**Product:** a six-axis handling arm that travels on a floor track.

**Who needs it**
- Converting plants that load and unload rolls at stations on both sides of an aisle, two shifts a day. Lifting by hand is slow and injures people.
- The plant runs the machine itself and pays for its repairs.

**What it must do**
- Payload 20 kg including the tool, centre of gravity up to 100 mm ahead of the flange.
- Reach 1,811 mm to the wrist centre; 5 m of travel at 1.5 m/s.
- Turn at least 300° at its base.
- Repeat within ±0.1 mm at the flange with the track at rest.
- Carry rolls of up to 10 kg and 200 mm width by their 32 mm cores, without touching the outside.
- Change tools without a fitter; lost air must not drop a tool.

**Where it must fit**
- Feet within a floor strip 950 mm wide; track within 7.5 m.
- Complete machine under 1.5 t; no rigid piece over 4.5 m, because of the doors.
- M16 floor anchors; tool flange to ISO 9409-1-80-6-M8.
- Plant's 200 V servo cabinet at one end, 3 kW mean draw; air at 6 bar.
- Indoors, 0 to 40 °C, dust and splashes: IP54 for the arm. The track lies behind the cell fence.

**Faults and repairs**
- An overrun at full speed must be caught on the track and on the three main arm axes.
- Any motor changed on site within half a shift, with the arm left on its track.
- Motors, reducers and bearings from catalogues.

**Business**
- 150 machines a year.
- Build cost under €60,000 without the cabinet.

# The design

**What the loads ask of each axis**

The worst pose is the arm stretched level. The payload then hangs 1.86 m from the shoulder: 20 × 9.81 × 1.86 = 365 N·m. With the arm's own weight I estimate 1,120 N·m at J2, still to be tested. A 9.55 N·m motor through 171:1 at 85% gives 1,388 N·m, and the reducer is rated at 1,570.

At J3 the payload takes 20 × 9.81 × 1.07 = 210 N·m of 466, which leaves 256 for the forearm, the wrist and acceleration. J1 lifts nothing, so its 885 N·m only accelerates. At J4 and J5 the payload acts 200 mm from the wrist centre: 39 N·m, against 68 and 57. J6 has 40 N·m.

The links divide the reach: 150 mm from J1 to J2, 790 mm of upper arm, and 871 mm from J3 to the wrist (858 along, 150 up). That adds up to 1,811 mm.

**Moving half a tonne along 5 m**

I allow 500 kg for carriage, arm and load. A ball screw loses on speed. A 50 mm screw over 5 m whirls at about 1.57 × 5,100 × 0.0125 / 25 = 4 turns a second, while 1.5 m/s at a 50 mm lead needs 30. A belt of that length is a long spring. A rack has the same stiffness everywhere and is renewed by the length.

A module 3 pinion of 24 teeth behind a 10:1 gearbox gives 8 × 10 × 0.9 / 0.036 = 2,000 N, or 4 m/s². A 2.5-fold peak would put 180 N·m on a gearbox rated at 160, so the controller limits the peak to 2.2-fold, 158 N·m. A screw pushes the gearbox into mesh, and a felt pinion greases the rack.

**A bed that passes the door**

A welded steel frame, planed in one piece, would be over 6 m long. I use extruded aluminium beams, 80 × 160 mm, in lengths of 3,870 and 2,850 mm, spliced with dowelled bars. The same section in steel would add about 400 kg and break the 1.5 t limit. One die serves all four beams, since the right ones are the same section turned round. At 2 km a year the die pays, and only the rail seat, rack seat and underside are ground. This serves the cost aim.

Size 45 rails stand 420 mm apart. An arm stretched sideways tips the carriage with about 1.3 kN·m, so one rail gains 3.1 kN and the other loses it. Eight feet of plate, 820 mm wide, take the anchors and levelling screws. The arm stands close to the front pair of blocks, so at rest one block presses with up to about 4.3 kN. Between feet 1,210 mm apart it bends a beam by 0.14 mm.

**Cables through a base that turns**

Cables looped outside the base would snag and wear over 300° of turn, and the plant would pay for them. J1 and J3 therefore get hollow cycloidal reducers with the motor beside the axis, driving a centre gear. Steel tubes lead the harness through the grease.

J2 has a solid reducer with its motor on the axis, which saves a gear stage. Its harness goes round the shoulder in a duct and enters the upper arm on the J2 axis, through a bush that stands still and a conduit that turns. Across J2 the wires lie loose for 440 mm, so the twist is spread.

A balancer would relieve J2, but the chosen motor and reducer carry the load without one, and it would be one more thing to service.

**Keeping the wrist slim and tight**

Wrist motors at the elbow would need concentric shafts through the forearm. I put both motors in the forearm instead, and J4 turns on a hollow shaft with a 50 mm bore for their cables. Each motor drives a hypoid pair and then spur gears in one ear of a fork. J6 goes on through a bevel pair.

Backlash here shows directly at the tool. Eccentric bearing seats close the spur meshes after assembly. I estimate 2.4 arcminutes left at J5, which is 0.07 mm at the flange, 100 mm out. J4's pinion has an eccentric bush that can be reset under the hood.

**Iron below the shoulder, aluminium beyond it**

Weight beyond J2 costs torque, so upper arm, elbow, forearm, fork and wrist are cast in A356. The upper arm's waist is about 156 × 99 mm with 10 mm walls. Even the full 1,120 N·m gives only 6 MPa there, so stiffness and castability govern. Below J2 weight costs little: the base is grey iron and the turret ductile iron.

At 150 a year, sand casting beats dies for each link, and also beats weldments with many fitted plates. It asks for 1.5° of draft, 3 mm of machining stock and cores that can be held. Covers are cast where they wrap motors, cables or gears, and laser-cut where they are flat. Spur gears are hobbed from 16MnCr5, case-hardened and ground on their flanks.

**Holding rolls and changing tools**

The roll is carried from inside by a 28.6 mm aluminium mandrel with 250 mm free. The tool changer is locked by springs and released by air, so lost air leaves it locked. Air reaches it by a hose along the forearm and a swivel at the flange. The mandrel doesn't grip: the program must keep it tipped up while a roll is on it. A hard stop can still throw the roll, so it must become a mandrel that grips by springs and is released through a second air line, for which the swivel needs a second port. Its spring force, its spread in the core and its weight have still to be worked out.

Without a place for parked tools, someone would have to hand them to the arm. A welded stand beyond the track's free end has two seats, one for the tool that comes off and one for the next. A tool hangs there by its holder's flange, and the heads of the holder's four screws drop into notches, which keep it from turning.

**Catching an overrun**

On the track, ½ × 500 × 1.5² = 560 J, plus 4,400 N over the 100 mm stroke, 440 J. With the motor's inertia I estimate 1,120 J, within the 1,500 J of the hydraulic absorber at each end. J1 meets a 35 mm mild steel pin, which bends and is renewed. J2 and J3 have urethane buffers, which take a slow overrun only. Crush stops, renewed like the pin, must replace them, sized for each axis's full-speed energy and its motor's push without breaking the lugs.

**Bought parts and wiring**

Motors, reducers, bearings, rails, energy chain, absorbers and tool changer come from catalogues. Installed motor power is 10.4 kW against 3 kW mean supply, so full power is for bursts, and a brake on every motor holds the arm at rest. Cables run in a tray between the rails and reach the carriage in a chain, whose upper run is carried by two rollers. Keyed plugs let each motor be changed without cutting the harness.

**Assembly and service**

Feet are levelled and anchored first, then beams, trays, rack and rails, and the tool stand. The carriage follows, then base and turret, upper arm, elbow, forearm and wrist. The harness is fed on as each link is fitted; covers and tool come last. J1 to J4 motors come out under their covers. For J5 and J6, four M8 screws free the wrist from the forearm.

**Check against the brief**

- Payload: static torque is enough at the wrist axes, and at J2 by an estimate that is to be tested. At J3 the weight of forearm and wrist has still to be summed against the 256 N·m left.
- Reach, 1,811 mm; travel, 5,000 mm: met.
- Speed: met on motor speed, 3,980 of 5,000 rpm.
- Base turn: met, 340°.
- Repeatability: to be tested.
- Rolls: met for core and width, missed for a safe hold; 10 kg takes about 38 N·m of J5's 57, before the new mandrel's extra weight. With this tool J5 is limited to ±122°, or the changer meets the fork.
- Lost air: met by the spring lock. Tool change: met by the changer and the stand. With the carriage at the end of its travel, a seat lies 1,180 mm ahead of J1 and 120 mm aside: √(1,180² + 120²) = 1,186 mm, within the reach of 1,811.
- Floor strip, 820 mm; track, 6,729 mm, or 7,010 mm with the tool stand: met.
- Mass: not shown. My estimate of 1,400 kg is too close to 1,500 to settle it; the pieces must be added up before release, and the first machine weighed.
- Longest piece: met by the beams, 3,870 mm; the rails are ordered in two lengths each.
- Anchors, flange, 200 V and air: met. Mean draw: to be tested.
- Two shifts a day: the life of reducers, bearings and the wires that twist at J1 to J4 has still to be worked out from the plant's cycle.
- IP54 and temperature: to be tested. The rack runs in the open and will need cleaning.
- Overrun: met on the track by estimate; J1 open, because the pin overlaps the turret's lug by only 12.5 mm and may slip under it as it bends (the energy it takes up to then must be set against the arm's at full speed and the motor's push, and then tested); J2 and J3 missed at full speed, where control limits and brakes must prevent it until the stops are changed.
- Motor change: missed until the arm can be propped on its track, because the brake comes off with the motor; the time is to be tested. An adjustable prop must come with the machine, and bosses for it on the castings: it is bolted from turret to upper arm while J2's motor is off, and from upper arm to elbow while J3's is. Its length and load have still to be worked out for the poses in which a motor can fail, and the bosses placed clear of the moving links. The tool comes off before J4's motor, or its weight could roll the forearm.
- Catalogue motors, reducers and bearings: met; the spur gears between them are made to drawing.
- Cost: not costed; made and bought parts and assembly must be priced at 150 a year against the €60,000 before release. The single extrusion, the sand castings, the flat laser-cut covers and the open track serve it.

**Loose rolls and an arm that can fall**

The model that follows still shows the plain mandrel and the urethane buffers, without the prop. All three hold up its release.

design.py (build123d, millimetres) builds the pieces and their assembly, and ends with product, the parts list, where each made piece names the folder of its shop programs. Its other words: bodies: what moves as one, the first standing still; joins: how the copies of a body hold; joints: a tree, each at 0 in the pose drawn; stops: copies that meet at the end of a range; couples: gears, screws, belts and cables; order: each copy with the way it comes from, and how far; show: about six seconds of the product at work; stands: false if it is held, hung or bolted down; mounted: what a wall, door or bench holds; yearly: how many are made in a year; spec: the ratings, loads, sizes and flows of such a product; drives: what moves each axis; tools: tool points with their payload; harnesses: wires and cables with their ends, holds and runs, cut to length; tolerances: datums, sizes and fits that matter, by piece. Part 1 of 6:

FILE: design.py
"""Six-axis handling arm, 20 kg payload and 1811 mm reach, on a floor track with 5 m of travel."""

from collections import defaultdict, namedtuple
from contextlib import contextmanager
from math import acos, asin, atan2, cos, degrees, dist, pi, radians, sin, sqrt, tan

from build123d import *


# ================================================================ how sizes are written
# A Side is a flat face; places on it are the two other coordinates, in the order x, y, z.
# An outline is a list of circles (u, v, r), anticlockwise, with a band drawn round them; r < 0 is a hollow corner.
Side = namedtuple("Side", "origin u v out")
Land = namedtuple("Land", "side outline")
Pocket = namedtuple("Pocket", "side outline depth islands", defaults=((),))
Slots = namedtuple("Slots", "side radius angles sweep width depth")  # curved about the side's origin
Bore = namedtuple("Bore", "side spots d depth lead", defaults=(0,))
BackFace = namedtuple("BackFace", "side spots d depth through")
EarSeats = namedtuple("EarSeats", "side spots d depth ways")  # behind a cover's ears; a disc cutter comes in from each of the ways, in degrees
Break = namedtuple("Break", "side runs size")  # a chain of edges, each its start, middle and end, with the metal on their right
Holes = namedtuple("Holes", "side spots d depth kind", defaults=("through",))  # through, blind, dimple, tap, tap through, ream, ream home, ream through
Gear = namedtuple("Gear", "module teeth low high thinning")
Motor = namedtuple("Motor", "square flange pilot pilot_h circle screw shaft shaft_l end_screw stator brake encoder")
Reducer = namedtuple("Reducer", "d flange sunk spigot spigot_l back nose out_d out_z case_screws out_screws")
Hollow = namedtuple("Hollow", "tube tube_l tube_flange tube_circle sleeve flange face circle screw")
Buffer = namedtuple("Buffer", "d length stud stud_l")
CENTRE = [(0, 0)]


def side(way, level):
    axes = [Vector(1, 0, 0), Vector(0, 1, 0), Vector(0, 0, 1)]
    axis = axes.pop("XYZ".index(way[1]))
    return Side(axis * level, *axes, axis if way[0] == "+" else -axis)


def sunk(face, depth):
    return face._replace(origin=face.origin - face.out * depth)


def slant(origin, way):
    """A face that looks any way."""
    plane = Plane(origin, z_dir=way)
    return Side(plane.origin, plane.x_dir, plane.y_dir, plane.z_dir)


def polar(r, angle, at=(0, 0)):
    return at[0] + r * cos(radians(angle)), at[1] + r * sin(radians(angle))


def bolt_circle(d, count, start=0, at=(0, 0)):
    return [polar(d / 2, start + 360 * k / count, at) for k in range(count)]


def grid(us, vs):
    return [(u, v) for u in us for v in vs]


def both(half, middle=0):
    return middle - half, middle + half


def oblong(u0, u1, v0, v1, r):
    return [(u0 + r, v0 + r, r), (u1 - r, v0 + r, r), (u1 - r, v1 - r, r), (u0 + r, v1 - r, r)]


def disc(d, at=(0, 0)):
    return [(*at, d / 2)]


def centres(a, b):
    return a.module * (a.teeth + b.teeth) / 2


def tip(gear):
    return gear.module * (gear.teeth + 2) / 2


def journal(bearing):
    return round(bearing[0] + 0.01, 2)  # k5


def housing(bearing):
    return round(bearing[1] - (0.03 if bearing[1] > 80 else 0.02), 2)  # N7


def motor_taps(face, at, motor, depth, kind="tap"):
    return Holes(face, bolt_circle(motor.circle, 4, 45, at), motor.screw, depth, kind)


def screw_circle(screws, at=(0, 0), turn=0):
    circle, count, _ = screws
    return bolt_circle(circle, count, turn + 180 / count, at)


def dowel_slot(face, d, depth, radius, angle=0, at=(0, 0)):
    """It points at the spigot or pin that centres the piece, so its dowel only clocks."""
    return Pocket(face, [(*polar(r, angle, at), (d + 0.03) / 2) for r in both(1, radius)], depth)


def clocking(face, reducer, at=(0, 0)):
    return dowel_slot(face, 8, 11, reducer.out_screws[0] / 2, at=at)


def output_dowel(reducer):
    return Holes(side("+Z", reducer.out_z), [(reducer.out_screws[0] / 2, 0)], 8, 10, "ream")


def zero_mark(at, out):
    """A drilled dimple; two of them line up across a joint at its zero"""
    return Holes(slant(at, out), CENTRE, 3, 1, "dimple")


def key_holes(slots, angles):
    """They lie between the slots of an eccentric's flange, for the pin key that turns it."""
    return Holes(slots.side, [polar(slots.radius, a) for a in angles], 3, slots.depth)


def keyseat(shaft, low, high):
    """Takes a square-ended key that lies from low to high."""
    width, height, above = KEY[shaft]
    outline = [(0, z, width / 2) for z in (low, high)] if width <= 6 else oblong(*both(width / 2), low - 3, high + 3, 3)
    return Pocket(side("+X", shaft / 2 + 0.5), outline, height - above + 0.5)


# ================================================================ standards
PITCH = {3: 0.5, 4: 0.7, 5: 0.8, 6: 1.0, 8: 1.25, 10: 1.5, 12: 1.75, 16: 2.0}  # ISO 261
CORE = {3: 2.5, 4: 3.3, 5: 4.2, 6: 5.0, 8: 6.8, 10: 8.5, 12: 10.2, 16: 14.0}
CLEAR = {3: 3.4, 4: 4.5, 5: 5.5, 6: 6.6, 8: 9.0, 10: 11.0, 12: 13.5, 16: 17.5}  # ISO 273
CAP = {3: (5.5, 2.5), 4: (7, 3), 5: (8.5, 4), 6: (10, 5), 8: (13, 6), 10: (16, 8), 12: (18, 10)}  # ISO 4762: head, key
# Keys: width, height, height over the shaft. DIN 6885-1; on the hollow 65 mm shaft the low form of DIN 6885-3.
KEY = {9: (3, 3, 1.2), 12: (4, 4, 1.5), 14: (5, 5, 2), 16: (5, 5, 2), 24: (8, 7, 3), 32: (10, 8, 3), 65: (18, 7, 2.2),
       60: (6, 4, 2)}  # smaller than the standard's, for a 5 mm wall: it only backs up a press fit
WASHER = {10: (10.5, 20, 2), 12: (13, 24, 2.5), 16: (17, 30, 3)}  # ISO 7089
DRILL_POINT, DOWEL_SLIP, SPOT_FACE = 140, 6.03, 1.5
JIG_POINT = {"dimple": 118, "ream home": 118}  # blind holes made on the drill press
FINE, OPEN = 0.01, 0.08  # mm off each tooth: in the wrist's output stages, which are set, and on the rack
J1_INPUT, J3_INPUT = 0.12, 0.1  # likewise ahead of a reducer: these fixed centres may close by 0.33 and 0.27, at a quarter of an arcminute at the joint
THROW, SETTING = 0.2, 70  # of the eccentrics that set the meshes of J5 and J6, and the degrees through which they turn
SHIM, GASKET, SQUEEZED = 0.5, 1, 0.8
STOCK, DRAFT, PRINT = 3, 1.5, 40  # castings: machining stock, draft, length of core prints
LEAN = tan(radians(DRAFT))
COVER_WALL, EAR, EAR_D = 4, 8, 21
EAR_SEAT, EAR_CUTTER = 6, 50  # the milled seat of a screw's head reaches so far past its axis, and has the cutter's round
EDGE_BREAK, PLATE_BREAK, POINT_CLEAR = 0.3, 0.5, 0.15  # chamfers on milled and sawn edges, and on heavy plate; the chamfer mill's point runs just off the edge
PLATE = 3.04  # 11 gauge

# ================================================================ axes
J2_AT = (150, 525)
UPPER_ARM, J4_UP, FOREARM, FLANGE_AT = 790, 150, 858, 100
POSE = {"J1": -41, "J2": 17, "J3": -14, "J4": 90, "J5": 41, "J6": 0}
# J3 counts from the upper arm.
LIMITS = {"J1": (-170, 170), "J2": (-100, 160), "J3": (-225, 78), "J4": (-200, 200), "J5": (-180, 180), "J6": (-450, 450)}
TOOL_LIMITS = {"J5": both(122)}  # set in the controller with the tool's data: beyond them its changer and swivel meet the fork
TRAVEL = (-1390, 3610)  # between the caps of the shock absorbers, whose stroke lies beyond
SHOCK_D, SHOCK_PITCH, SHOCK_L, SHOCK_STROKE, SHOCK_ROD = 45, 1.5, 200, 100, 14  # an overrun at full speed and peak thrust brings 1120 J
SHOCK_PROUD, SHOCK_CAP, SHOCK_NUT = 12, (35, 12), (65, 10)
SHOCK_REACH = SHOCK_PROUD + SHOCK_STROKE + SHOCK_CAP[1]
J2_BUFFER, J3_BUFFER = Buffer(36, 30, 8, 11), Buffer(22, 24, 6, 5)

# ================================================================ drives
LARGE = Motor(130, 12, 110, 5, 145, 8, 24, 40, 8, 150, 45, 35)
LONG = LARGE._replace(stator=170)  # for J2
MEDIUM = Motor(90, 9, 80, 3, 100, 6, 14, 35, 5, 112, 38, 30)
SMALL = Motor(50, 6, 36, 2.5, 58, 4, 9, 20, 0, 82, 30, 22)
J1_REDUCER = Reducer(320, 63, 30, 270, 10, 0, 0, 230, 72, (296, 12, 10), (190, 12, 12))
J2_REDUCER = Reducer(305, 27, 12.5, 240, 15, 40, 0, 205, 35, (276, 12, 12), (170, 12, 12))
J3_REDUCER = Reducer(230, 24, 0, 180, 15, 50, 42, 150, 59, (206, 8, 10), (116, 10, 10))
SPIGOT_PLAY = 0.05  # on the reducers' seats, which are too wide for the boring head
J1_HOLLOW = Hollow(65, 136, 100, 84, 90, 124, 25, 107, 6)
J3_HOLLOW = Hollow(42, 157, 72, 58, 58, 88, 63, 74, 6)
TUBE_WALL, TUBE_FLANGE_T = 3, 5
J1_WHEEL, J1_PINION = Gear(2, 95, 0, 18, J1_INPUT), Gear(2, 25, 0, 20, J1_INPUT)
J3_WHEEL, J3_PINION = Gear(1.5, 92, 0, 14, J3_INPUT), Gear(1.5, 20, 0, 16, J3_INPUT)
J4_WHEEL, J4_PINION = Gear(1.5, 83, 0, 14, FINE), Gear(1.5, 21, 0, 16, FINE)
WRIST_WHEEL, WRIST_IDLER, WRIST_PINION = Gear(1.25, 90, 59, 71, FINE), Gear(1.25, 60, 59, 71, FINE), Gear(1.25, 18, 58.5, 72, FINE)
TRACK_PINION, FELT_PINION = Gear(3, 24, 0, 30, OPEN), Gear(3, 18, 0, 26, OPEN)
RATIO = {"track": 10, "J1": 35.5, "J2": 171, "J3": 32.5, "J4": 20, "J5": 15, "J6": 10 / 3, "bevel": 3}  # of the bought reducers
J4_BEARING, J5_BEARING, J6_BEARING = (65, 90, 13), (55, 72, 9), (60, 90, 13)
HYPOID_BEARING, GEAR_BEARING, IDLER_BEARING, BEVEL_BEARING = (17, 35, 10), (17, 40, 12), (25, 47, 12), (15, 35, 11.75)
CONE_W, CUP_W = 11, 10  # of the bevel pinion's tapered roller bearings
J1_SEAL, J3_SEAL, TAIL_SEAL, FRONT_SEAL, J5_SEAL = (65, 80, 8), (42, 55, 7), (55, 68, 8), (75, 95, 10), (55, 63, 5)
PASSAGE = 50
POST_H, MOUNT_H = 45, 10

# ================================================================ track
TRACK_Y = (-2100, 4620)
TRACK_L = TRACK_Y[1] - TRACK_Y[0]
SPANS = {"Front": (TRACK_Y[0], 1770), "Rear": (1770, TRACK_Y[1])}  # the bed's two lengths
FEET_Y = (-1960, -1310, -870, 340, 1550, 1990, 3200, 4410)
FOOT_W, FOOT_L, FOOT_T, HEAVY_PLATE = 820, 280, 25, 25.4  # inch plate, ground on top
RAIL_X, RAIL_W, RAIL_H, RAIL_PITCH, RAIL_GRIP = 210, 45, 38, 105, 21  # profile rail, size 45
BLOCK_W, BLOCK_L, BLOCK_H, BLOCKS_Y = 120, 140, 60, (-160, 590)
BLOCK_TAPS = Holes(side("+Z", BLOCK_H), grid(both(50), both(40)), 12, 22, "tap through")
BEAM_W, BEAM_H, BEAM_WALL, BEAM_TOP, BEAM_CORNER = 80, 160, 10, 20, 0.5  # the die chamfers the long edges
SHOULDER_H, SEAT_STOCK, RELIEF = 4, 0.4, 1  # the left rail is the master and lies against a shoulder; its seat, the rack's and the underside are ground
RAIL_FLOAT = 0.5  # the right rail stands off its shoulder, and is clocked parallel to the master within 0.03 as it is screwed down
BEAMS_X = (-RAIL_X, RAIL_X + RAIL_FLOAT)
RACK_STOCK, RACK_BAR = 28.575, 28.3  # back and underside are ground once the teeth are hardened
RACK_TEETH, RACK_COUNT, RACK_FROM, RACK_GAP = 100, 6, -1230, 0.2
RACK_PITCH = pi * TRACK_PINION.module
RACK_L = RACK_TEETH * RACK_PITCH
LEDGE_Z, LEDGE_W = BEAM_H - RACK_BAR, 20
STAY_W, STAY_H, STAY_L, STAY_WALL, STAY_SCREW_Z = 76.2, 127, 160, 6.35, 85
STAY_SHIM_SHEET, STAY_SHIM_T = 2.28, 1.5  # the beams are set in line, and each shim is ground to the gap left at its stay, 0.8 to 2.2
SPLICE_Y, SPLICE_L, SPLICE_H, SPLICE_T = SPANS["Rear"][0], 240, 50.8, 12.7
RAIL_Z = FOOT_T + BEAM_H
RACK_BACK = BEAM_W / 2 - RAIL_X
PITCH_LINE = RACK_BACK + RACK_BAR - TRACK_PINION.module
TRAY_W, TRAY_H, TRAY_T, TRAY_R = 290, 30, 1.52, 2
LONG_TRAY, SHORT_TRAY = (1428, (219, 1369)), (1008, (139, 789))  # length, screws along it
TRAYS_Y = ((-1089, 1), (1769, -1), (1771, 1), (4629, -1))  # start and direction of the long ones
GUIDE_W, GUIDE_H, GUIDE_WALL = 25.4, 63.5, 3.175
GUIDE_SECTION = [(hand * x, z) for hand in (1, -1) for x, z in [(GUIDE_W / 2, 0), (GUIDE_W / 2, GUIDE_H), (GUIDE_W / 2 - GUIDE_WALL, GUIDE_H), (GUIDE_W / 2 - GUIDE_WALL, GUIDE_WALL)][::hand]]
CHAIN_X, CHAIN_W, CHAIN_H, CHAIN_PITCH, CHAIN_R = 30, 92, 36, 54, 88
CHAIN_BEND_Y, CHAIN_LOWER, CHAIN_UPPER = 2584, 18, 36  # the bend's centre, links in each run; over a link stays straight with an absorber driven home
CHAIN_Z = FOOT_T + TRAY_T + CHAIN_H / 2
CHAIN_FIXED_Y, CHAIN_MOVING_Y = CHAIN_BEND_Y - CHAIN_LOWER * CHAIN_PITCH, CHAIN_BEND_Y - CHAIN_UPPER * CHAIN_PITCH
CHAIN_SCREWS, CHAIN_SCREWS_Y = both(38, CHAIN_X), (45, -120)  # on a foot
ROLLERS_Y, ROLLER_D, ROLLER_Z = (FEET_Y[3] + CHAIN_SCREWS_Y[0], FEET_Y[4] + CHAIN_SCREWS_Y[1]), 30, 2 * CHAIN_R - 17  # they carry the chain's upper run
STAND_W, STAND_L, STAND_H, STAND_T, STAND_R = 104, 38.1, ROLLER_Z + 10, 3, 4.5
GUIDES_X = both(66, CHAIN_X)
GUIDE_SCREWS_Y = [TRACK_Y[0] + 1 + y for y in SHORT_TRAY[1]] + [start + way * y for start, way in TRAYS_Y for y in LONG_TRAY[1]]
CARRIAGE_W, CARRIAGE_Y, CARRIAGE_T = 620, (-250, 700), 24.6  # inch plate, ground on both faces
NOSE_W, NOSE_Y = 350, -285  # the carriage's front edge steps forward between the rails
ZERO_PIN = (-241, 0)  # at the track's zero an 8 mm pin drops through the carriage into the left beam
DECK = RAIL_Z + BLOCK_H + CARRIAGE_T
RISER_X, RISER_W, RISER_L, RISER_T = 145, 180, 496, 34.5
STOP_W, STOP_L, STOP_H = 57.15, 140, 133.35
STOPS_Y = (NOSE_Y + TRAVEL[0] - SHOCK_REACH - STOP_L / 2, CARRIAGE_Y[1] + TRAVEL[1] + SHOCK_REACH + STOP_L / 2)
GEARBOX_AT, GEARBOX_INPUT, GEARBOX_SHAFT, GEARBOX_DROP = (PITCH_LINE + TRACK_PINION.module * TRACK_PINION.teeth / 2, 320), (105, 78), 32, 114
FELT_AT, GREASER_AT, GREASER_PORT = (PITCH_LINE + FELT_PINION.module * FELT_PINION.teeth / 2, 678), (-245, 330), 42
GEARBOX_FLANGE, PUSHER, PUSHER_GAP = (140, 124, 14), (19.05, 60, 19.05), 8  # a screw in the pusher sets the pinion into the rack
PUSHER_AT = (GEARBOX_AT[0] + GEARBOX_FLANGE[0] / 2 + PUSHER_GAP + PUSHER[0] / 2, GEARBOX_AT[1])
BASE_BOLTS, BASE_PIN_R, BASE_PIN_ANGLE = grid(both(170), both(186)), 257, 40.5
BASE_PINS = bolt_circle(2 * BASE_PIN_R, 2, BASE_PIN_ANGLE)

FOOT_TOP, FOOT_OUTLINE = side("+Z", FOOT_T), oblong(*both(FOOT_W / 2), *both(FOOT_L / 2), 10)
FOOT_ANCHORS = Holes(FOOT_TOP, grid(both(380), both(110)), 18, FOOT_T)
FOOT_JACKS = Holes(FOOT_TOP, grid(both(380), [0]), 16, FOOT_T, "tap through")
FOOT_EARTH, JACK_L = (346, 55), 60
FOOT_TAPS = Holes(FOOT_TOP, [*grid(GUIDES_X, (-60, 0, 60)), *grid(CHAIN_SCREWS, CHAIN_SCREWS_Y), FOOT_EARTH], 6, FOOT_T, "tap through")
FOOT_CUTS = [FOOT_ANCHORS, FOOT_JACKS, FOOT_TAPS]
STAY_SCREWS = grid(both(50), [STAY_SCREW_Z])
STAY_CUTS = [Holes(side("-X", 0), STAY_SCREWS, CLEAR[12], STAY_WALL), Holes(side("+X", STAY_W), STAY_SCREWS, 22, STAY_WALL)]
RACK_HOLES = Holes(side("+Z", RACK_BAR), grid([LEDGE_W / 2], [RACK_L * (k + 0.5) / 4 for k in range(4)]), CLEAR[8], RACK_BAR)
RACK_DOWELS = Holes(RACK_HOLES.side, grid([LEDGE_W / 2], (60, RACK_L - 60)), 8.03, RACK_BAR, "ream through")  # they keep the pitch across the joints
RAIL_SCREWS_Y = [RAIL_PITCH * (k + 0.5) for k in range(TRACK_L // RAIL_PITCH)]
GUIDE_CUTS = [Holes(side("-Z", 0), grid([0], GUIDE_SCREWS_Y), CLEAR[6], GUIDE_WALL),
              Holes(side("+X", GUIDE_W / 2), grid([TRACK_Y[0] + y for y in RAIL_SCREWS_Y], [44]), 8, GUIDE_W)]
STOP_FACE, STOP_SHOCK = side("-X", -STOP_W), (-STOP_W / 2, RACK_BAR + BLOCK_H + CARRIAGE_T / 2)
STOP_SCREWS = Holes(STOP_FACE, grid((-30, 0, 30), [RACK_BAR - BEAM_TOP / 2]), CLEAR[10], STOP_W)
STOP_DOWELS = Holes(STOP_FACE, grid(both(55), [RACK_BAR - BEAM_TOP / 2]), 12.03, STOP_W, "ream through")
STOP_LOCKS = Holes(side("+Z", STOP_H), grid([STOP_SHOCK[0]], both(50)), 8, 12, "tap through")
STOP_CUTS = [STOP_SCREWS, STOP_DOWELS, STOP_LOCKS, Holes(side("+Y", STOP_L / 2), [STOP_SHOCK], SHOCK_D + 0.5, STOP_L)]
SPLICE_SCREWS = Holes(side("+X", SPLICE_T), grid((-100, -30, 30, 100), [0]), CLEAR[12], SPLICE_T)
SPLICE_DOWELS = Holes(SPLICE_SCREWS.side, grid(both(65), [0]), 12.03, SPLICE_T, "ream through")
STAND_CUTS = [Holes(side("+Z", STAND_T), [(x - CHAIN_X, 0) for x in CHAIN_SCREWS], CLEAR[6], STAND_T),
              *(Holes(side(way, x), [(0, ROLLER_Z)], CLEAR[6], STAND_T) for way, x in zip(("-X", "+X"), both(STAND_W / 2)))]
PUSHER_SCREWS = Holes(side("+Z", PUSHER[2]), grid([0], both(19)), CLEAR[8], PUSHER[2])
PUSHER_TAP = Holes(side("+X", PUSHER[0] / 2), [(0, 8)], 6, PUSHER[0], "tap through")
BRACKET_Y, BRACKET_W, BRACKET_L, BRACKET_Z = -710, 64, 120, (40, 124)  # a levelling bracket outside the left beam
BRACKET_SCREWS = Holes(side("+X", 8), grid(both(35), [FOOT_T + STAY_SCREW_Z]), CLEAR[12], 8)
BRACKET_JACK = Holes(side("+Z", BRACKET_Z[0] + 16), [(36, 0)], 16, 16, "tap through")
PARK_Y, PARK_Z, PARK_SEATS = 4790, 520, grid(both(120), [0])  # a stand for two tools, beyond the track's free end
PARK_ANCHORS = Holes(FOOT_TOP, grid(both(90), both(90)), 18, FOOT_T)


def within(span, cuts):
    """The holes that fall in one length of the bed."""
    along = lambda cut, at: at[0] if cut.side.u.Y else at[1]
    return [cut._replace(spots=[at for at in cut.spots if span[0] < along(cut, at) < span[1]]) for cut in cuts]


def beam_section(inward, stock=0):
    """The extrusion and its void: a thick top with a shoulder for the rail, a ledge for the rack, a rib for the stays."""
    w, inner, (rib_low, rib_high) = BEAM_W / 2, BEAM_W / 2 - BEAM_WALL, both(14, STAY_SCREW_Z)
    relieved = lambda x, z: [(x + RELIEF, z + stock), (x + RELIEF, z - RELIEF), (x - RELIEF, z - RELIEF), (x - RELIEF, z + RELIEF), (x + stock, z + RELIEF)]
    c, ledge, under, top = BEAM_CORNER, w + LEDGE_W, LEDGE_Z - 16, BEAM_H + SHOULDER_H
    rim = [(-w, c), (c + stock - w, -stock), (w - c - stock, -stock), (w, c), (w, under), (ledge - c, under), (ledge, under + c), (ledge, LEDGE_Z - c), (ledge - c - stock, LEDGE_Z + stock),
           *relieved(w, LEDGE_Z), (w + stock, BEAM_H - c - stock), (w - c - stock, BEAM_H + stock),
           *relieved(-RAIL_W / 2, BEAM_H), (stock - RAIL_W / 2, top - c - stock), (-RAIL_W / 2 - c, top), (c - w, top), (-w, top - c)]
    void = [(-inner, BEAM_WALL), (inner, BEAM_WALL), (inner, BEAM_H - BEAM_TOP), (-inner, BEAM_H - BEAM_TOP),
            (-inner, rib_high + 10), (BEAM_TOP - w, rib_high), (BEAM_TOP - w, rib_low), (-inner, rib_low - 10)]
    return [[(inward * x, z) for x, z in loop] for loop in (rim, void)]


def on_ledge(holes, kind):
    """What lies under a set of holes of each rack, in the left beam."""
    return Holes(side("+Z", LEDGE_Z), [(BEAM_W / 2 + x, RACK_FROM + k * RACK_L + y) for k in range(RACK_COUNT) for x, y in holes.spots], 8, 16, kind)


LEDGE_TAPS, LEDGE_DOWELS = on_ledge(RACK_HOLES, "tap through"), on_ledge(RACK_DOWELS, "ream through")


def beam_cuts(inward):
    """Threads and dowel holes for the rail, the stays, the splice, and the rack (left beam) or the end stops (right beam)."""
    outside, inside = side("-X" if inward > 0 else "+X", -inward * BEAM_W / 2), side("-X", -BEAM_W / 2)
    on_rib = lambda middles, spots: [(middle + y, STAY_SCREW_Z) for middle in middles for y, _ in spots]
    on_stops = lambda holes: [(stop + y, LEDGE_Z + z) for stop in STOPS_Y for y, z in holes.spots]
    rail = Holes(side("+Z", BEAM_H), grid([0 if inward > 0 else -RAIL_FLOAT], [TRACK_Y[0] + y for y in RAIL_SCREWS_Y]), 12, BEAM_TOP, "tap through")
    stays = Holes(outside, on_rib(FEET_Y, STAY_SCREWS), 12, BEAM_TOP, "tap through")
    splice = [stays._replace(spots=on_rib([SPLICE_Y], SPLICE_SCREWS.spots)), Holes(outside, on_rib([SPLICE_Y], SPLICE_DOWELS.spots), 12, BEAM_TOP, "ream through")]
    left = [LEDGE_TAPS, LEDGE_DOWELS, stays._replace(spots=on_rib([BRACKET_Y], BRACKET_SCREWS.spots)),
            Holes(side("+Z", BEAM_H + SHOULDER_H), [(ZERO_PIN[0] + RAIL_X, ZERO_PIN[1])], 8, 14, "ream home")]
    right = [Holes(inside, on_stops(STOP_SCREWS), 10, 24, "tap"), Holes(inside, on_stops(STOP_DOWELS), 12, 26, "ream home")]
    return [rail, stays, *splice, *(left if inward > 0 else right)]


DECK_TOP = side("+Z", 0)
CABLE_SLOT = oblong(*both(46, CHAIN_X), 450, 636, 15)
CARRIAGE_BLOCKS = [(x + u, y + v) for x, y in grid(both(RAIL_X), BLOCKS_Y) for u, v in BLOCK_TAPS.spots]
RISER_SCREWS, RISER_CORNERS = grid(both(55), both(70)), grid(both(68), both(235))
CARRIAGE_RISERS = Holes(DECK_TOP, [(x + u, v) for x in both(RISER_X) for u, v in RISER_SCREWS], 12, CARRIAGE_T, "tap through")
CARRIAGE_GEARBOX = Holes(DECK_TOP, grid(both(58, GEARBOX_AT[0]), both(50, GEARBOX_AT[1])), 10, CARRIAGE_T, "tap through")
CARRIAGE_CHAIN = Holes(side("-Z", -CARRIAGE_T), grid(both(62, CHAIN_X), [CHAIN_MOVING_Y + 20]), 6, 14, "tap")
CARRIAGE_TIE = Holes(DECK_TOP, [(CHAIN_X, 425), (CHAIN_X, 680)], 6, 12, "tap")
CARRIAGE_PUSHER = Holes(DECK_TOP, [(PUSHER_AT[0] + u, PUSHER_AT[1] + v) for u, v in PUSHER_SCREWS.spots], 8, CARRIAGE_T, "tap through")
CARRIAGE_PINS = Holes(DECK_TOP, BASE_PINS, 12, 19, "ream home")
CARRIAGE_CUTS = [Holes(DECK_TOP, CARRIAGE_BLOCKS, CLEAR[12], CARRIAGE_T), Bore(DECK_TOP, CARRIAGE_BLOCKS, 20, 13), CARRIAGE_RISERS, CARRIAGE_GEARBOX,
                 Holes(DECK_TOP, [FELT_AT, GREASER_AT], 10, CARRIAGE_T, "tap through"), CARRIAGE_CHAIN, CARRIAGE_TIE, CARRIAGE_PUSHER, CARRIAGE_PINS,
                 CARRIAGE_PUSHER._replace(spots=[(x + u, v) for x in both(RISER_X) for u, v in RISER_CORNERS]), Holes(DECK_TOP, [ZERO_PIN], 8, CARRIAGE_T, "ream through")]
CARRIAGE_SIDE = [(NOSE_W / 2 - 5, NOSE_Y + 15, 15), (NOSE_W / 2 + 42, CARRIAGE_Y[0] - 15, -15), *oblong(*both(CARRIAGE_W / 2), *CARRIAGE_Y, 15)[1:3]]
CARRIAGE_OUTLINE = CARRIAGE_SIDE + [(-x, y, r) for x, y, r in CARRIAGE_SIDE[::-1]]
RISER_TOP = side("+Z", RISER_T)
RISER_OUTLINE = oblong(*both(RISER_W / 2), *both(RISER_L / 2), 12)
RISER_CUTS = [Holes(RISER_TOP, RISER_SCREWS, CLEAR[12], RISER_T), Bore(RISER_TOP, RISER_SCREWS, 20, 14),
              Holes(RISER_TOP, RISER_CORNERS, CLEAR[8], RISER_T), Bore(RISER_TOP, RISER_CORNERS, 15, 8),
              Holes(RISER_TOP, [(x - RISER_X, y) for x, y in BASE_PINS if x > 0], 12.03, RISER_T, "ream through"),
              Holes(side("-Z", 0), [(x - RISER_X, y) for x, y in BASE_BOLTS if x > 0], 16, RISER_T, "tap through")]

# ================================================================ base: z from its underside, connector plate toward +x
BASE_H, BASE_SHOULDER, BASE_WALL, BASE_FOOT, BASE_DECK, BASE_REAR, BASE_HALF = 178, 148, 7, 28, 155, 305, 218
BASE_PLAN = [(-190, -190, 28), (235, -190, 28), (BASE_REAR - 10, -132, 16), (BASE_REAR - 10, 132, 16), (235, 190, 28), (-190, 190, 28)]
BASE_NOTCH = [(-76, 158), (-24, 104), (24, 104), (76, 158)]
BASE_RIB, BASE_FACET = oblong(-5, 5, 172, 190, 4), [(178, BASE_SHOULDER), (190, BASE_SHOULDER), (190, 185), (158, 185)]  # in each notch, and in the crown over it
NICHE_W, NICHE_TOP, NICHE_BACK = 64, 98, 160
EYE_Z = 120
BASE_TOP, BASE_UNDER, BASE_BACK = side("+Z", BASE_H), side("-Z", 0), side("+X", BASE_REAR)
BASE_EYES = Holes(side("+Z", EYE_Z), grid((-122, 230), both(186)), 12, 36, "tap through")
STOP_PIN_D, STOP_PIN_L, STOP_BOSS_D = 34.925, 140, 72  # mild steel: it bends to take up an overrun of J1, and is then renewed
BASE_STOP = Bore(BASE_TOP, [(206, 0)], 35, 60, 1)
BASE_STOP_LOCK = Holes(side("+X", 206 + STOP_BOSS_D / 2), [(0, 164)], 6, 20, "tap through")
BASE_MARK = zero_mark((0.2 - BASE_HALF + 130 * LEAN, 0, 130), (-1, 0, LEAN))
BASE_TIE = Holes(side("+Z", BASE_H), [(150, 0), (-106, -106)], 6, BASE_H - BASE_SHOULDER + BASE_WALL, "tap through")  # for a tie post and the earth screw
BASE_ROOF = side("-Z", BASE_H - BASE_TIE.depth)
PANEL_OUTLINE, PANEL_WINDOW, PANEL_WALL = oblong(-124, 124, 14, 138, 8), oblong(-108, 108, 30, 124, 10), 16
PANEL_TAPS = Holes(BASE_BACK, grid((-116, 0, 116), (22, 131)), 5, 10, "tap")
EARTH_SEAT, RING_TERMINAL, LOCK_WASHER = sunk(BASE_ROOF, SPOT_FACE), 0.8, (6.4, 11, 0.7)  # both earth seats are masked from paint
BASE_SCREWS = Holes(sunk(BASE_TOP, 5), screw_circle(J1_REDUCER.out_screws), CLEAR[12], BASE_H - 5 - BASE_DECK)
BASE_SPOT_FACES = [Bore(side("-Z", BASE_DECK), BASE_SCREWS.spots, 22, SPOT_FACE), Bore(BASE_ROOF, BASE_TIE.spots[1:], 22, SPOT_FACE)]
BASE_CUTS = [Holes(BASE_UNDER, BASE_BOLTS, 18, BASE_FOOT), Land(BASE_UNDER, BASE_PLAN),
             Holes(BASE_UNDER, BASE_PINS[:1], 12.03, 18, "ream"), dowel_slot(BASE_UNDER, 12, 18, BASE_PIN_R, BASE_PIN_ANGLE + 180),
             Land(BASE_TOP, [(0, 0, 168), *disc(STOP_BOSS_D + 4, *BASE_STOP.spots)]), Bore(BASE_TOP, CENTRE, J1_REDUCER.out_d + SPIGOT_PLAY, 5, 0.5), Bore(sunk(BASE_TOP, 5), CENTRE, 104, BASE_H - 5 - BASE_DECK),
             BASE_SCREWS, clocking(BASE_SCREWS.side, J1_REDUCER), BASE_STOP, BASE_TIE, BASE_EYES,
             Land(BASE_BACK, oblong(-150, 150, -4, 150, 4)), Pocket(BASE_BACK, PANEL_WINDOW, PANEL_WALL + 1), PANEL_TAPS]
POWER_AT, SIGNAL_AT, AIR_AT, BATTERY_AT, BOARD_AT = (61, 104), (-86, 52), (-86, 100), (-31, 77), (56, 59)  # on the connector plate
POWER_CUTOUT, POWER_FLANGE, POWER_SCREWS = (82, 35), (113, 43), (103, 32)  # heavy-duty housing, size 16B
PANEL_T, BATTERY_BOX, BATTERY_DEPTH, CELL_D, CELL_L = 4.76, 60, 56, 26.2, 50
BOARD_W, BOARD_L, BOARD_R, BOARD_T, STANDOFF = 84, 52, 2, 1.6, 10
BOARD_HOLES = grid(both(BOARD_W / 2 - 4), both(BOARD_L / 2 - 4))
PANEL_OUT, PANEL_IN = sunk(BASE_BACK, -SQUEEZED - PANEL_T), side("-X", BASE_REAR + SQUEEZED)
PANEL_POWER = Holes(PANEL_OUT, grid(both(POWER_SCREWS[0] / 2, POWER_AT[0]), both(POWER_SCREWS[1] / 2, POWER_AT[1])), 4, PANEL_T, "tap through")
PANEL_SIGNAL = Holes(PANEL_OUT, bolt_circle(40, 4, 45, SIGNAL_AT), 3, PANEL_T, "tap through")  # M23 socket with a 35 mm flange
PANEL_BATTERY = Holes(PANEL_OUT, grid(both(20, BATTERY_AT[0]), both(37, BATTERY_AT[1])), 4, PANEL_T, "tap through")
PANEL_BOARD = Holes(PANEL_OUT, [(BOARD_AT[0] + u, BOARD_AT[1] + v) for u, v in BOARD_HOLES], 3, PANEL_T, "tap through")
PANEL_CUTS = [PANEL_POWER, PANEL_SIGNAL, PANEL_BATTERY, PANEL_BOARD]
POWER_PLUG_END, SIGNAL_PLUG_END = 78, 68

# ================================================================ turret: x forward, y to the arm's side, z as on the base
TURRET_Z, TURRET_D, TURRET_FLOOR, TURRET_RIM, TURRET_WALL, GEAR_ROOM_TOP = 245, 370, 309, 392, 8, 294
DRUM_D, DRUM_Y, SPOUT_Y, J2_COVER_END = 322, (-50, 45), 220, -320
J1_MOTOR_ANGLE = 220
J1_MOTOR_AT = polar(centres(J1_WHEEL, J1_PINION), J1_MOTOR_ANGLE)
J1_CASE_TURN = J1_MOTOR_ANGLE  # the pinion's bore lies midway between two screws of the reducer
J1_LUG, J1_LUG_W = oblong(160, 222, TURRET_Z + 0.5, 276, 2), 30  # meets the stop pin just past each end of J1
TURRET_UNDER, TURRET_SEAT, TURRET_TOP = side("-Z", TURRET_Z), side("+Z", TURRET_FLOOR), side("+Z", TURRET_RIM)
DRUM_LEFT, DRUM_RIGHT, SPOUT = side("+Y", DRUM_Y[1]), side("-Y", DRUM_Y[0]), side("+Y", SPOUT_Y)
TUB_OPENING = [(-178, -19, 12), (-178, -110, 12), (-153, -135, 12), (-34, -135, 12), (-34, -19, 12)]
TUB_RIM = [(-196, -175, 12), (-95, -175, 12), (-24, -158, 11), (-24, -21, 11), (-39, -4, 11), (-95, 11, 12), (-192, 11, 12), (-233, -44, 10), (-233, -137, 10)]
SPOUT_MOUTH = oblong(-42, 16, 330, 368, 12)
# Facets are a point and the outward direction.
TUB_FACETS = [((0, 0, 266), (0, 0, -1)), ((0, 0, 390), (0, 0.03, 1)), ((0, 0, 390), (0, -0.03, 1)), ((50, 0, 0), (1, 0.08, 0)), ((38, 0, 0), (1, -0.32, 0)),
              ((-172, 0, 270), (-1, 0.08, -0.55)), ((-172, 0, 270), (-1, -0.08, -0.55)), ((-121, -121, 268), (-1, -1, -2)), ((-151, -151, TURRET_FLOOR), (-1, -1, -0.3)),
              ((0, -166, 270), (0, -1, -0.05)), ((-120, 116, 270), (-1, 1, -0.2)), ((0, 166, 270), (0, 1, -0.2)), ((-90, 100, 379), (-0.08, 0.25, 1))]
SPOUT_FACETS = [((0, 0, 389), (0, 0.027, 1)), ((0, 100, 300), (0, 0.1, -1)), ((49, 0, 0), (1, 0.075, 0)), ((-60, SPOUT_Y, 0), (-1, 0.8, 0)),
                ((0, SPOUT_Y + STOCK, 0), (0, 1, 0)), ((0, 90, 0), (0, -1, 0)), ((-138, 90, 0), (-1, 0.2, 0)), ((-42, 0, 389), (-0.14, 0.027, 1))]
ARM_RELIEF = ((*polar(170, 38), TURRET_Z), (*polar(1, 38), 0.4))  # lets the upper arm swing down past the flange
PEDESTAL = [(20, 284, 18), (150, 284, 18), (270, 480, 18), (30, 480, 18)]
J1_COVER_FACETS = [((0, 4, TURRET_RIM), (0, 1, 0.03)), ((0, -168, TURRET_RIM), (0, -1, 0.03)), ((-14, 0, TURRET_RIM), (1, 0, 0.03)), ((-242, 0, TURRET_RIM), (-1, 0, 0.03)),
                   ((-208, 4, TURRET_RIM), (-1, 0.75, 0.04)), ((-242, -140, TURRET_RIM), (-1, -1, 0.04)),
                   ((-14, -16, TURRET_RIM), (1, 1, 0.04)), ((-14, 0, 662), (-0.42, -0.06, 1)), ((-80, 0, 562), (-0.24, 0.62, 1))]
J1_COVER_TAPS = Holes(TURRET_TOP, grid((-190, -95), (12, -176)), 6, 12, "tap through")
J2_COVER_FACETS = [((50, DRUM_Y[0], 0), (-1, -0.04, 0)), ((250, DRUM_Y[0], 0), (1, -0.04, 0)), ((0, DRUM_Y[0], 645), (0, -0.1, 1)), ((0, DRUM_Y[0], 335), (0, -0.3, -1)),
                   ((50, DRUM_Y[0], 600), (-1, -0.07, 1)), ((250, DRUM_Y[0], 600), (1, -0.07, 1)), ((250, DRUM_Y[0], 440), (1, -0.2, -0.6)), ((0, J2_COVER_END, 0), (0, -1, 0))]
J2_COVER_TAPS = Holes(DRUM_RIGHT, [(42, 570), (258, 570), (42, 440), (258, 480)], 6, 12, "tap")
J2_CABLE_HOLE = (120, 362)
TURRET_CASE = Holes(TURRET_UNDER, screw_circle(J1_REDUCER.case_screws, turn=J1_CASE_TURN), 10, 20, "tap")
TURRET_MARKS = [zero_mark((222, 0, 256), (1, 0, 0)), zero_mark((J2_AT[0] + 160, 34, J2_AT[1]), (1, 0.03, 0))]
DRUM_CASE = Holes(DRUM_LEFT, screw_circle(J2_REDUCER.case_screws, J2_AT), 12, 20, "tap")
J2_BUFFER_Y, REAR_LUG, FRONT_LUG = (56, 62), oblong(-52, -16, 482, 532, 2), oblong(30, 64, 322, 360, 2)
J2_LUG_FEET, J2_LUG_TOPS = (20, 36), (72, 80)
LUG_RIB = [(0, 408, 3), (30, 408, 3), (10, 527, 3), (-46, 527, 3), (-46, 486, 3)]
J2_STOPS = [Holes(slant((x, y, z), out), CENTRE, 8, 14, "tap") for y, (x, z, out) in zip(J2_BUFFER_Y, ((-34, 532, (0, LEAN, 1)), (64, 341, (1, LEAN, 0))))]
J1_MOTOR_TAPS, J2_MOTOR_TAPS = motor_taps(TURRET_SEAT, J1_MOTOR_AT, LARGE, 18), motor_taps(DRUM_RIGHT, J2_AT, LARGE, 14, "tap through")
SPOUT_TAPS = Holes(SPOUT, [(-34, 322), (6, 322), (-34, 376), (24, 374)], 6, 14, "tap")
TURRET_TIES = Holes(side("-Z", GEAR_ROOM_TOP), [(-33, 33)], 6, TURRET_FLOOR - GEAR_ROOM_TOP, "tap through")
J1_PORTS = Holes(TURRET_TIES.side, grid([54], both(85)), 6, 13, "tap through")  # grease goes in by one and out by the other
J2_PORTS = Holes(DRUM_RIGHT, grid([J2_AT[0] + 20], both(82, J2_AT[1])), 6, 14, "tap through")
TURRET_AIR = Holes(slant((-170, 80, 340), (-1, 1, -0.2)), CENTRE, 10, TURRET_WALL + 1, "tap through")
SPOUT_CUTS = [Land(SPOUT, oblong(-64, 36, 308, 388, 4)), SPOUT_TAPS]
TURRET_CUTS = [Land(TURRET_UNDER, disc(TURRET_D)), Bore(TURRET_UNDER, CENTRE, J1_REDUCER.spigot + SPIGOT_PLAY, 11, 1), TURRET_CASE,
               Bore(side("-Z", GEAR_ROOM_TOP), CENTRE, *J1_SEAL[1:], 0.5), Bore(side("-Z", GEAR_ROOM_TOP + J1_SEAL[2]), CENTRE, 68, 8), TURRET_TIES, J1_PORTS,
               Land(TURRET_TOP, TUB_RIM), Pocket(sunk(TURRET_SEAT, -STOCK), oblong(*both(67, J1_MOTOR_AT[0]), *both(67, J1_MOTOR_AT[1]), 16), STOCK),
               Bore(TURRET_SEAT, [J1_MOTOR_AT], LARGE.pilot, 6, 0.5), Bore(sunk(TURRET_SEAT, 6), [J1_MOTOR_AT], 58, 47), J1_MOTOR_TAPS, J1_COVER_TAPS,
               Land(DRUM_LEFT, disc(DRUM_D, J2_AT)), Bore(DRUM_LEFT, [J2_AT], J2_REDUCER.spigot + SPIGOT_PLAY, 16, 1), DRUM_CASE,
               Land(DRUM_RIGHT, [(70, 350, 42), (180, 350, 42), (*J2_AT, 150)]), Bore(DRUM_RIGHT, [J2_AT], LARGE.pilot, 14, 0.5), Bore(DRUM_RIGHT, [J2_CABLE_HOLE], 32, 10, 1),
               J2_MOTOR_TAPS, J2_COVER_TAPS, J2_PORTS]
DUCT_OUTLINE = [(-36, 336, 24), (6, 350, 38), (96, 474, 82), (166, 535, 48), (168, 578, 28), (-22, 480, -62), (-38, 366, 22)]
DUCT_PLATE_T, DUCT_DEPTH, DUCT_GRIP, DUCT_EYE = 6.35, 50, 24, 64
DUCT_FACE = sunk(SPOUT, -DUCT_PLATE_T)
DUCT_TAPS = Holes(DUCT_FACE, [(-51, 348), (50, 359), (168, 594), (165, 457)], 5, DUCT_PLATE_T, "tap through")
DUCT_STRAP = slant((52, 0, 403), (0.62, 0, 0.78))
DUCT_TIE = Holes(DUCT_FACE, [(58, 420)], 6, DUCT_PLATE_T, "tap through")
DUCT_FLANK = slant((146.4, 254, 594.8), (-0.79, LEAN, 0.613))._replace(u=Vector(-0.613, 0, -0.79).normalized())
DUCT_PLUGS = Holes(DUCT_FLANK, grid((40, 130), [0]), 5, COVER_WALL + 1, "tap through")  # fixing points for a user's lines, shut by screws
# The harness turns onto the axis of J2 over the bell of a bush that stands still. Its throat is narrower than the conduit,
# whose mouth turns freely in a recess behind it
BUSH_Y, BUSH_FLANGE_T, BUSH_THROAT, BUSH_BELL = (208, 227), 6, 32, 14
DUCT_BUSH = ([(60, BUSH_Y[0], SPOUT_Y - BUSH_FLANGE_T), (86, SPOUT_Y - BUSH_FLANGE_T, SPOUT_Y), (DUCT_EYE - 0.3, SPOUT_Y, BUSH_Y[1])],
             [(42, BUSH_Y[0], BUSH_Y[0] + 4), (BUSH_THROAT, BUSH_Y[0] + 4, BUSH_Y[1])])
BUSH_SCREWS = Holes(side("-Z", SPOUT_Y - BUSH_FLANGE_T), bolt_circle(75, 3), CLEAR[4], BUSH_FLANGE_T)
BUSH_TAPS = Holes(side("-Y", SPOUT_Y), [(J2_AT[0] + u, J2_AT[1] + v) for u, v in BUSH_SCREWS.spots], 4, DUCT_PLATE_T, "tap through")

# ================================================================ upper arm: z from J2 to J3
ARM_WALL, ARM_PARTING, HUB_D, HEAD_D, RECESS_D = 10, 140, 272, 186, 212
HUB_Y, HEAD_Y, HUB_WEB, HEAD_WEB, HATCH_Y = (75, 166), (92, 176), 100, 115, 209
J3_AT = (0, UPPER_ARM)
ARM_OUTLINE = [(0, 0, HUB_D / 2), (778, 370, -700), (878, 560, -800), (*J3_AT, HEAD_D / 2), (-878, 560, -800), (-778, 370, -700)]
ARM_PROFILE = [(HUB_Y[0] + 20, -200, 20), (HUB_Y[1] - 20, -200, 20), (HUB_Y[1] + 200, 70, -200), (-195, 340, 400), (-95, 540, 300), (HEAD_Y[1] + STOCK + 100, 690, -100),
               (HEAD_Y[1] + STOCK - 20, 950, 20), (HEAD_Y[0] + 20, 950, 20), (HEAD_Y[0] + 200, 695, 200), (-194, 570, -300), (-294, 340, -400), (HUB_Y[0] + 200, 130, 200)]
# The buffers take a slow overrun; the controller's limits and the brakes prevent a fast one.
# Lug and dog bear the force that crushes a buffer, 100 and 30 kN, so it is the buffer that is renewed.
ARM_LUG_AT, ARM_LUG_TOP, ARM_DOG_TOP = polar(189, 29)[::-1], 46, 74
ARM_LUG = [(*polar(24, 75 + a, ARM_LUG_AT), 8) for a in (-38, 38, 142, 218)]  # a flat flank meets a buffer just past each end of J2
ARM_LUG_RIB = [(28, 84), (100, 84), (100, 166), (92, 166)]  # it backs the lug inside the link
ARM_DOG = oblong(*both(13), *both(12, UPPER_ARM - 104), 6)  # likewise for J3
ARM_SCOOP = ((-76, 183, 66), 20), ((-80, 184, 115), 18), ((-70, 197, 235), 4)  # beside the hatch, running out of the hub's recess
ARM_PAD, HUB_RIBS = oblong(-81, -70, 425, 475, 2), (210, 330)
CONDUIT_D, CONDUIT_WALL, CONDUIT_R, CONDUIT_Y, ARM_BULKHEAD = 38.1, 1.5, 60, 131, 122  # it leads the harness from the duct into the closed link

GROMMET_D, GROMMET_T, V_RING_W = 44, 6.35, 7
CONDUIT_ENDS = (BUSH_Y[0] + 2, ARM_BULKHEAD + GROMMET_T + 6)
CONDUIT_TAPS = Holes(side("+Y", CONDUIT_Y - CONDUIT_D / 2 - PLATE), grid(both(29), [48]), 6, 12, "tap")  # for the foot that is welded to the conduit
ARM_MARKS = [zero_mark((HUB_D / 2 - 50 * LEAN, ARM_PARTING - 50, 0), (1, -LEAN, 0)), zero_mark((0, ARM_PARTING - 34, UPPER_ARM + HEAD_D / 2 - 34 * LEAN), (0, -LEAN, 1))]
HATCH, HATCH_WINDOW = oblong(-58, 58, 130, 282, 10), oblong(-46, 46, 150, 260, 22)
HEAD_COVER = [(-68, 700, 8), (68, 700, 8), (*J3_AT, 86)]
HUB_FACE, HEAD_FACE, HATCH_FACE, HEAD_OUT = side("-Y", HUB_Y[0]), side("-Y", HEAD_Y[0]), side("+Y", HATCH_Y), side("+Y", HEAD_Y[1])
HATCH_TAPS = Holes(HATCH_FACE, grid(both(49), (140, 272)), 5, 10, "tap")
HEAD_TAPS = Holes(HEAD_OUT, [*grid(both(62), [703]), *[polar(78, a, J3_AT) for a in (40, 140)]], 5, 10, "tap")
ARM_TIE = Holes(side("+Y", 122), [(0, 206)], 6, 40, "tap through")
HUB_PORT = Holes(side("+Y", HUB_WEB), CENTRE, 10, 14, "tap through")  # the link is held by it on the mill; a plug closes it
ARM_WAIST, ARM_STRAP_Z = oblong(-78, 78, 106, 205, 10), 370
ARM_AIR = Holes(slant((78 - 10 * LEAN, ARM_PARTING + 10, 440), (1, LEAN, 0)), CENTRE, 10, ARM_WALL + 1, "tap through")
HUB_SCREWS = Holes(sunk(HUB_FACE, 5), screw_circle(J2_REDUCER.out_screws), CLEAR[12], HUB_WEB - HUB_Y[0] - 5)
HEAD_SCREWS = Holes(sunk(HEAD_FACE, 5), screw_circle(J3_REDUCER.out_screws, J3_AT), CLEAR[10], HEAD_WEB - HEAD_Y[0] - 5)
HUB_SEAT = [Bore(HUB_FACE, CENTRE, J2_REDUCER.out_d + SPIGOT_PLAY, 5, 0.5), clocking(HUB_SCREWS.side, J2_REDUCER)]
HEAD_SEAT = [Bore(HEAD_FACE, [J3_AT], J3_REDUCER.out_d + SPIGOT_PLAY, 5, 0.5), Bore(sunk(HEAD_FACE, 5), [J3_AT], 76, HEAD_WEB - HEAD_Y[0] - 5),
             clocking(HEAD_SCREWS.side, J3_REDUCER, J3_AT)]
HUB_OUTSIDE = [Land(HATCH_FACE, oblong(-62, 62, 126, 286, 4)), HATCH_TAPS, Bore(side("+Y", HUB_WEB), HUB_SCREWS.spots, WASHER[12][1] + 1, SPOT_FACE),
               Bore(sunk(CONDUIT_TAPS.side, -STOCK), CONDUIT_TAPS.spots, 25, STOCK)]
HEAD_OUTSIDE = [Land(HEAD_OUT, oblong(-96, 96, 688, 886, 4)), HEAD_TAPS, Bore(side("+Y", HEAD_WEB), HEAD_SCREWS.spots, WASHER[10][1] + 1, SPOT_FACE)]
ARM_CUTS = [ARM_TIE, HUB_PORT, ARM_AIR, CONDUIT_TAPS, *HUB_SEAT, HUB_SCREWS, *HEAD_SEAT, HEAD_SCREWS, *HUB_OUTSIDE, *HEAD_OUTSIDE]

# ================================================================ elbow: origin on J3, x along the forearm
ELBOW_Y, ELBOW_FRONT, ELBOW_WALL, ELBOW_DRUM_D, J3_CASE_Y, J3_MOTOR_Y, BULKHEAD = (-128, 86), 136, 7, 246, 38, -60, (90, 105)
J3_MOTOR_AT, J4_AT = (-centres(J3_WHEEL, J3_PINION), 0), (0, J4_UP)
J4_MOTOR_AT = (-centres(J4_WHEEL, J4_PINION), J4_UP)
J4_ROOM = [(*J4_AT, 77), (*J4_MOTOR_AT, 40)]
HOOD_SLOPE = radians(30)
HOOD_SEAT = Side(Vector(-178, 0, 80), Vector(cos(HOOD_SLOPE), 0, sin(HOOD_SLOPE)), Vector(0, 1, 0), Vector(-sin(HOOD_SLOPE), 0, cos(HOOD_SLOPE)))
ELBOW_UPPER = [(-186, 68, 12), (126, 72, 16), (126, 236, 16), (110, 240, 12)]
ELBOW_LOWER, ELBOW_BOSS = oblong(-166, 84, -82, 84, 44), disc(22, (-159, -52))
HOOD_OPENING = oblong(14, 285, -117, 74, 12)
HOOD_FACETS = [((-178, 84, 80), (-0.03, 1, 0.06)), ((-178, -127, 80), (-0.03, -1, 0.06)), ((60, 0, 254), (-0.1, 0, 1)), ((-178, 0, 80), (-0.91, 0, 0.42)), ((85, 0, 232), (0.8, 0, 0.6))]
HOOD_TAPS = Holes(HOOD_SEAT, grid((-8, 312), (-90, 48)), 6, 11, "tap")
J3_COVER_OUTLINE, J3_COVER_END = oblong(-146, 64, -78, 78, 42), -262
ELBOW_LEFT, ELBOW_RIGHT, J3_SEAT, ELBOW_FACE, J4_FLOOR = side("+Y", J3_CASE_Y), side("-Y", ELBOW_Y[0]), side("-Y", J3_MOTOR_Y), side("+X", ELBOW_FRONT), side("+X", BULKHEAD[1])
J3_COVER_TAPS = Holes(ELBOW_RIGHT, grid((-154, 72), both(28)), 6, 11, "tap")
J3_CASE_TURN = sum(LIMITS["J3"]) / 2 + 90  # two of the reducer's screws hold the J3 stop, in the middle of the arc that J3 leaves free
ELBOW_CASE = Holes(ELBOW_LEFT, screw_circle(J3_REDUCER.case_screws, turn=J3_CASE_TURN), 10, 24, "tap")
J3_STOP_T, J3_STOP_H, J3_STOP_SLANT, J3_STOP_SINK = 6.5, 28, 14, 22.4  # for ISO 10642 M10
J3_STOP_SCREWS = Holes(side("+Z", J3_STOP_T), [screw_circle(J3_REDUCER.case_screws)[k] for k in (-1, 0)], CLEAR[10], J3_STOP_T)
J3_STOP_OUTLINE = [(*J3_STOP_SCREWS.spots[0], 13), (107, -12, 10), (107, 12, 10), (*J3_STOP_SCREWS.spots[1], 13), (0, 0, -89)]
J3_STOP_TAPS = [Holes(slant((105, 12 * hand, J3_STOP_T + J3_BUFFER.d / 2 + 0.2), (*polar(1, hand * (90 + J3_STOP_SLANT)), 0)), CENTRE, 6, 7, "tap") for hand in (-1, 1)]
J3_STOP_POST = [(*polar(2, hand * (J3_STOP_SLANT - 90), polar(along, hand * J3_STOP_SLANT, (105, 12 * hand))), 2) for hand, along in ((-1, -12), (-1, 8), (1, 8), (1, -12))]
ELBOW_MARK = zero_mark((0, ELBOW_Y[1], 128), (0, 1, 0))
J3_MOTOR_TAPS = motor_taps(J3_SEAT, J3_MOTOR_AT, MEDIUM, 13)
ELBOW_TIE = Holes(sunk(J3_SEAT, -STOCK), [(32, 22), (-30, 54)], 6, 18, "tap through")
J3_PORTS = ELBOW_TIE._replace(spots=[(20, -56), (14, 58)])  # for grease
NOSE_TAPS = Holes(ELBOW_FACE, [*grid([64], both(66, J4_UP)), *grid([-45], both(78, J4_UP)), *grid([-108], both(62, J4_UP))], 8, 18, "tap")
NOSE_DOWELS = Holes(ELBOW_FACE, [(42, J4_UP + 78), (-80, J4_UP - 72)], 6, 9, "ream")
PLANETARY_D, PLANETARY_L, PLANETARY_FLANGE, PLANETARY_PILOT, PLANETARY_CIRCLE, PLANETARY_SHAFT = 58, 60, (60, 8), (50, 22), 70, (16, 46)
J4_BUSH_D, J4_BUSH_FLANGE, J4_MOTOR_TURN = 56, (80, 3), -45  # the motor stands cornerwise, so that a driver passes it to the gearbox's screws
J4_THROW, J4_SETTING = 0.3, 50  # the bush moves the pinion 0.127 each way
J4_BUSH_AT = polar(J4_THROW, 90, J4_MOTOR_AT)
PLANETARY_TAPS = Holes(J4_FLOOR, bolt_circle(PLANETARY_CIRCLE, 4, 45, J4_MOTOR_AT), 5, BULKHEAD[1] - BULKHEAD[0], "tap through")
ELBOW_AIR = Holes(ELBOW_FACE, [(-80, J4_UP + 62)], 16, ELBOW_FRONT - BULKHEAD[0] + 2)
J4_PORT = Holes(J4_FLOOR, [polar(64, 45, J4_AT)], 10, 17, "tap through")  # grease goes in under the hood, crosses the wheel and leaves by the J4 housing's plug
ELBOW_CUTS = [Bore(sunk(ELBOW_LEFT, -STOCK), CENTRE, J3_REDUCER.d + 4, STOCK), Bore(ELBOW_LEFT, CENTRE, J3_REDUCER.spigot + SPIGOT_PLAY, 16, 1), Bore(sunk(ELBOW_LEFT, 16), CENTRE, J3_REDUCER.spigot - 4, 36), ELBOW_CASE,
              Land(ELBOW_RIGHT, oblong(-200, 144, -84, 254, 4)), J3_COVER_TAPS, Pocket(sunk(J3_SEAT, -STOCK), oblong(*both(47, J3_MOTOR_AT[0]), *both(47), 12), STOCK),
              Bore(J3_SEAT, [J3_MOTOR_AT], MEDIUM.pilot, 4, 0.5), Bore(sunk(J3_SEAT, 4), [J3_MOTOR_AT], 38, 14), J3_MOTOR_TAPS,
              Bore(sunk(J3_SEAT, -STOCK), CENTRE, J3_SEAL[1], J3_SEAL[2] + STOCK + 2, 0.5), Bore(sunk(J3_SEAT, J3_SEAL[2] + 2), CENTRE, 45, 6), ELBOW_TIE, J3_PORTS,
              Land(ELBOW_FACE, oblong(-132, 88, 54, 254, 4)), Pocket(ELBOW_FACE, J4_ROOM, ELBOW_FRONT - BULKHEAD[1]), NOSE_TAPS, NOSE_DOWELS, ELBOW_AIR,
              Bore(J4_FLOOR, [J4_AT], *TAIL_SEAL[1:], 0.5), Bore(sunk(J4_FLOOR, TAIL_SEAL[2]), [J4_AT], 58, 9), Bore(J4_FLOOR, [J4_BUSH_AT], J4_BUSH_D + 0.02, 17, 0.3),
              PLANETARY_TAPS, J4_PORT, BackFace(J4_FLOOR, [J4_BUSH_AT], J4_BUSH_FLANGE[0] + 1, PLANETARY_TAPS.depth, J4_BUSH_D - 5),
              Land(HOOD_SEAT, oblong(-30, 350, -132, 88, 4)), HOOD_TAPS]
NOSE_OUTLINE, NOSE_T, NOSE_END, J4_BEARINGS_X = oblong(-126, 84, *both(90, J4_UP), 28), 16, 221, (138, 195)
NOSE_BACK, NOSE_FRONT = side("-X", ELBOW_FRONT), side("+X", NOSE_END)
NOSE_MARK = zero_mark((213, 0, J4_UP + 67), (0.18, 0, 1))
NOSE_AIR, NOSE_PLUG = Holes(NOSE_BACK, ELBOW_AIR.spots, 10, NOSE_T, "tap through"), Holes(NOSE_BACK, [(-104, J4_UP - 14)], 10, NOSE_T, "tap through")
NOSE_CUTS = [Land(NOSE_BACK, NOSE_OUTLINE), Bore(NOSE_BACK, [J4_AT], housing(J4_BEARING), J4_BEARINGS_X[0] + J4_BEARING[2] - ELBOW_FRONT, 0.5), Bore(NOSE_BACK, [J4_MOTOR_AT], 20, 7),
             Holes(NOSE_BACK, NOSE_TAPS.spots, CLEAR[8], NOSE_T), NOSE_DOWELS._replace(side=NOSE_BACK, d=DOWEL_SLIP), NOSE_AIR, NOSE_PLUG,
             Land(NOSE_FRONT, disc(132, J4_AT)), Bore(NOSE_FRONT, [J4_AT], FRONT_SEAL[1], 11, 0.5), Bore(sunk(NOSE_FRONT, 11), [J4_AT], housing(J4_BEARING), NOSE_END - 11 - J4_BEARINGS_X[1], 0.5)]

# Turned pieces are steps (diameter, from, to) along their axis: the outside, then the bore.
J4_FLANGE_X, J4_WHEEL_X, J4_THREAD = 240, 119, (60, 2, 107, 116.85)
DRAW = 1  # a journal ends this far short of its stack, so that the nut or hub clamps the bearings and not the shoulder
J4_JOURNAL_X = J4_WHEEL_X + DRAW
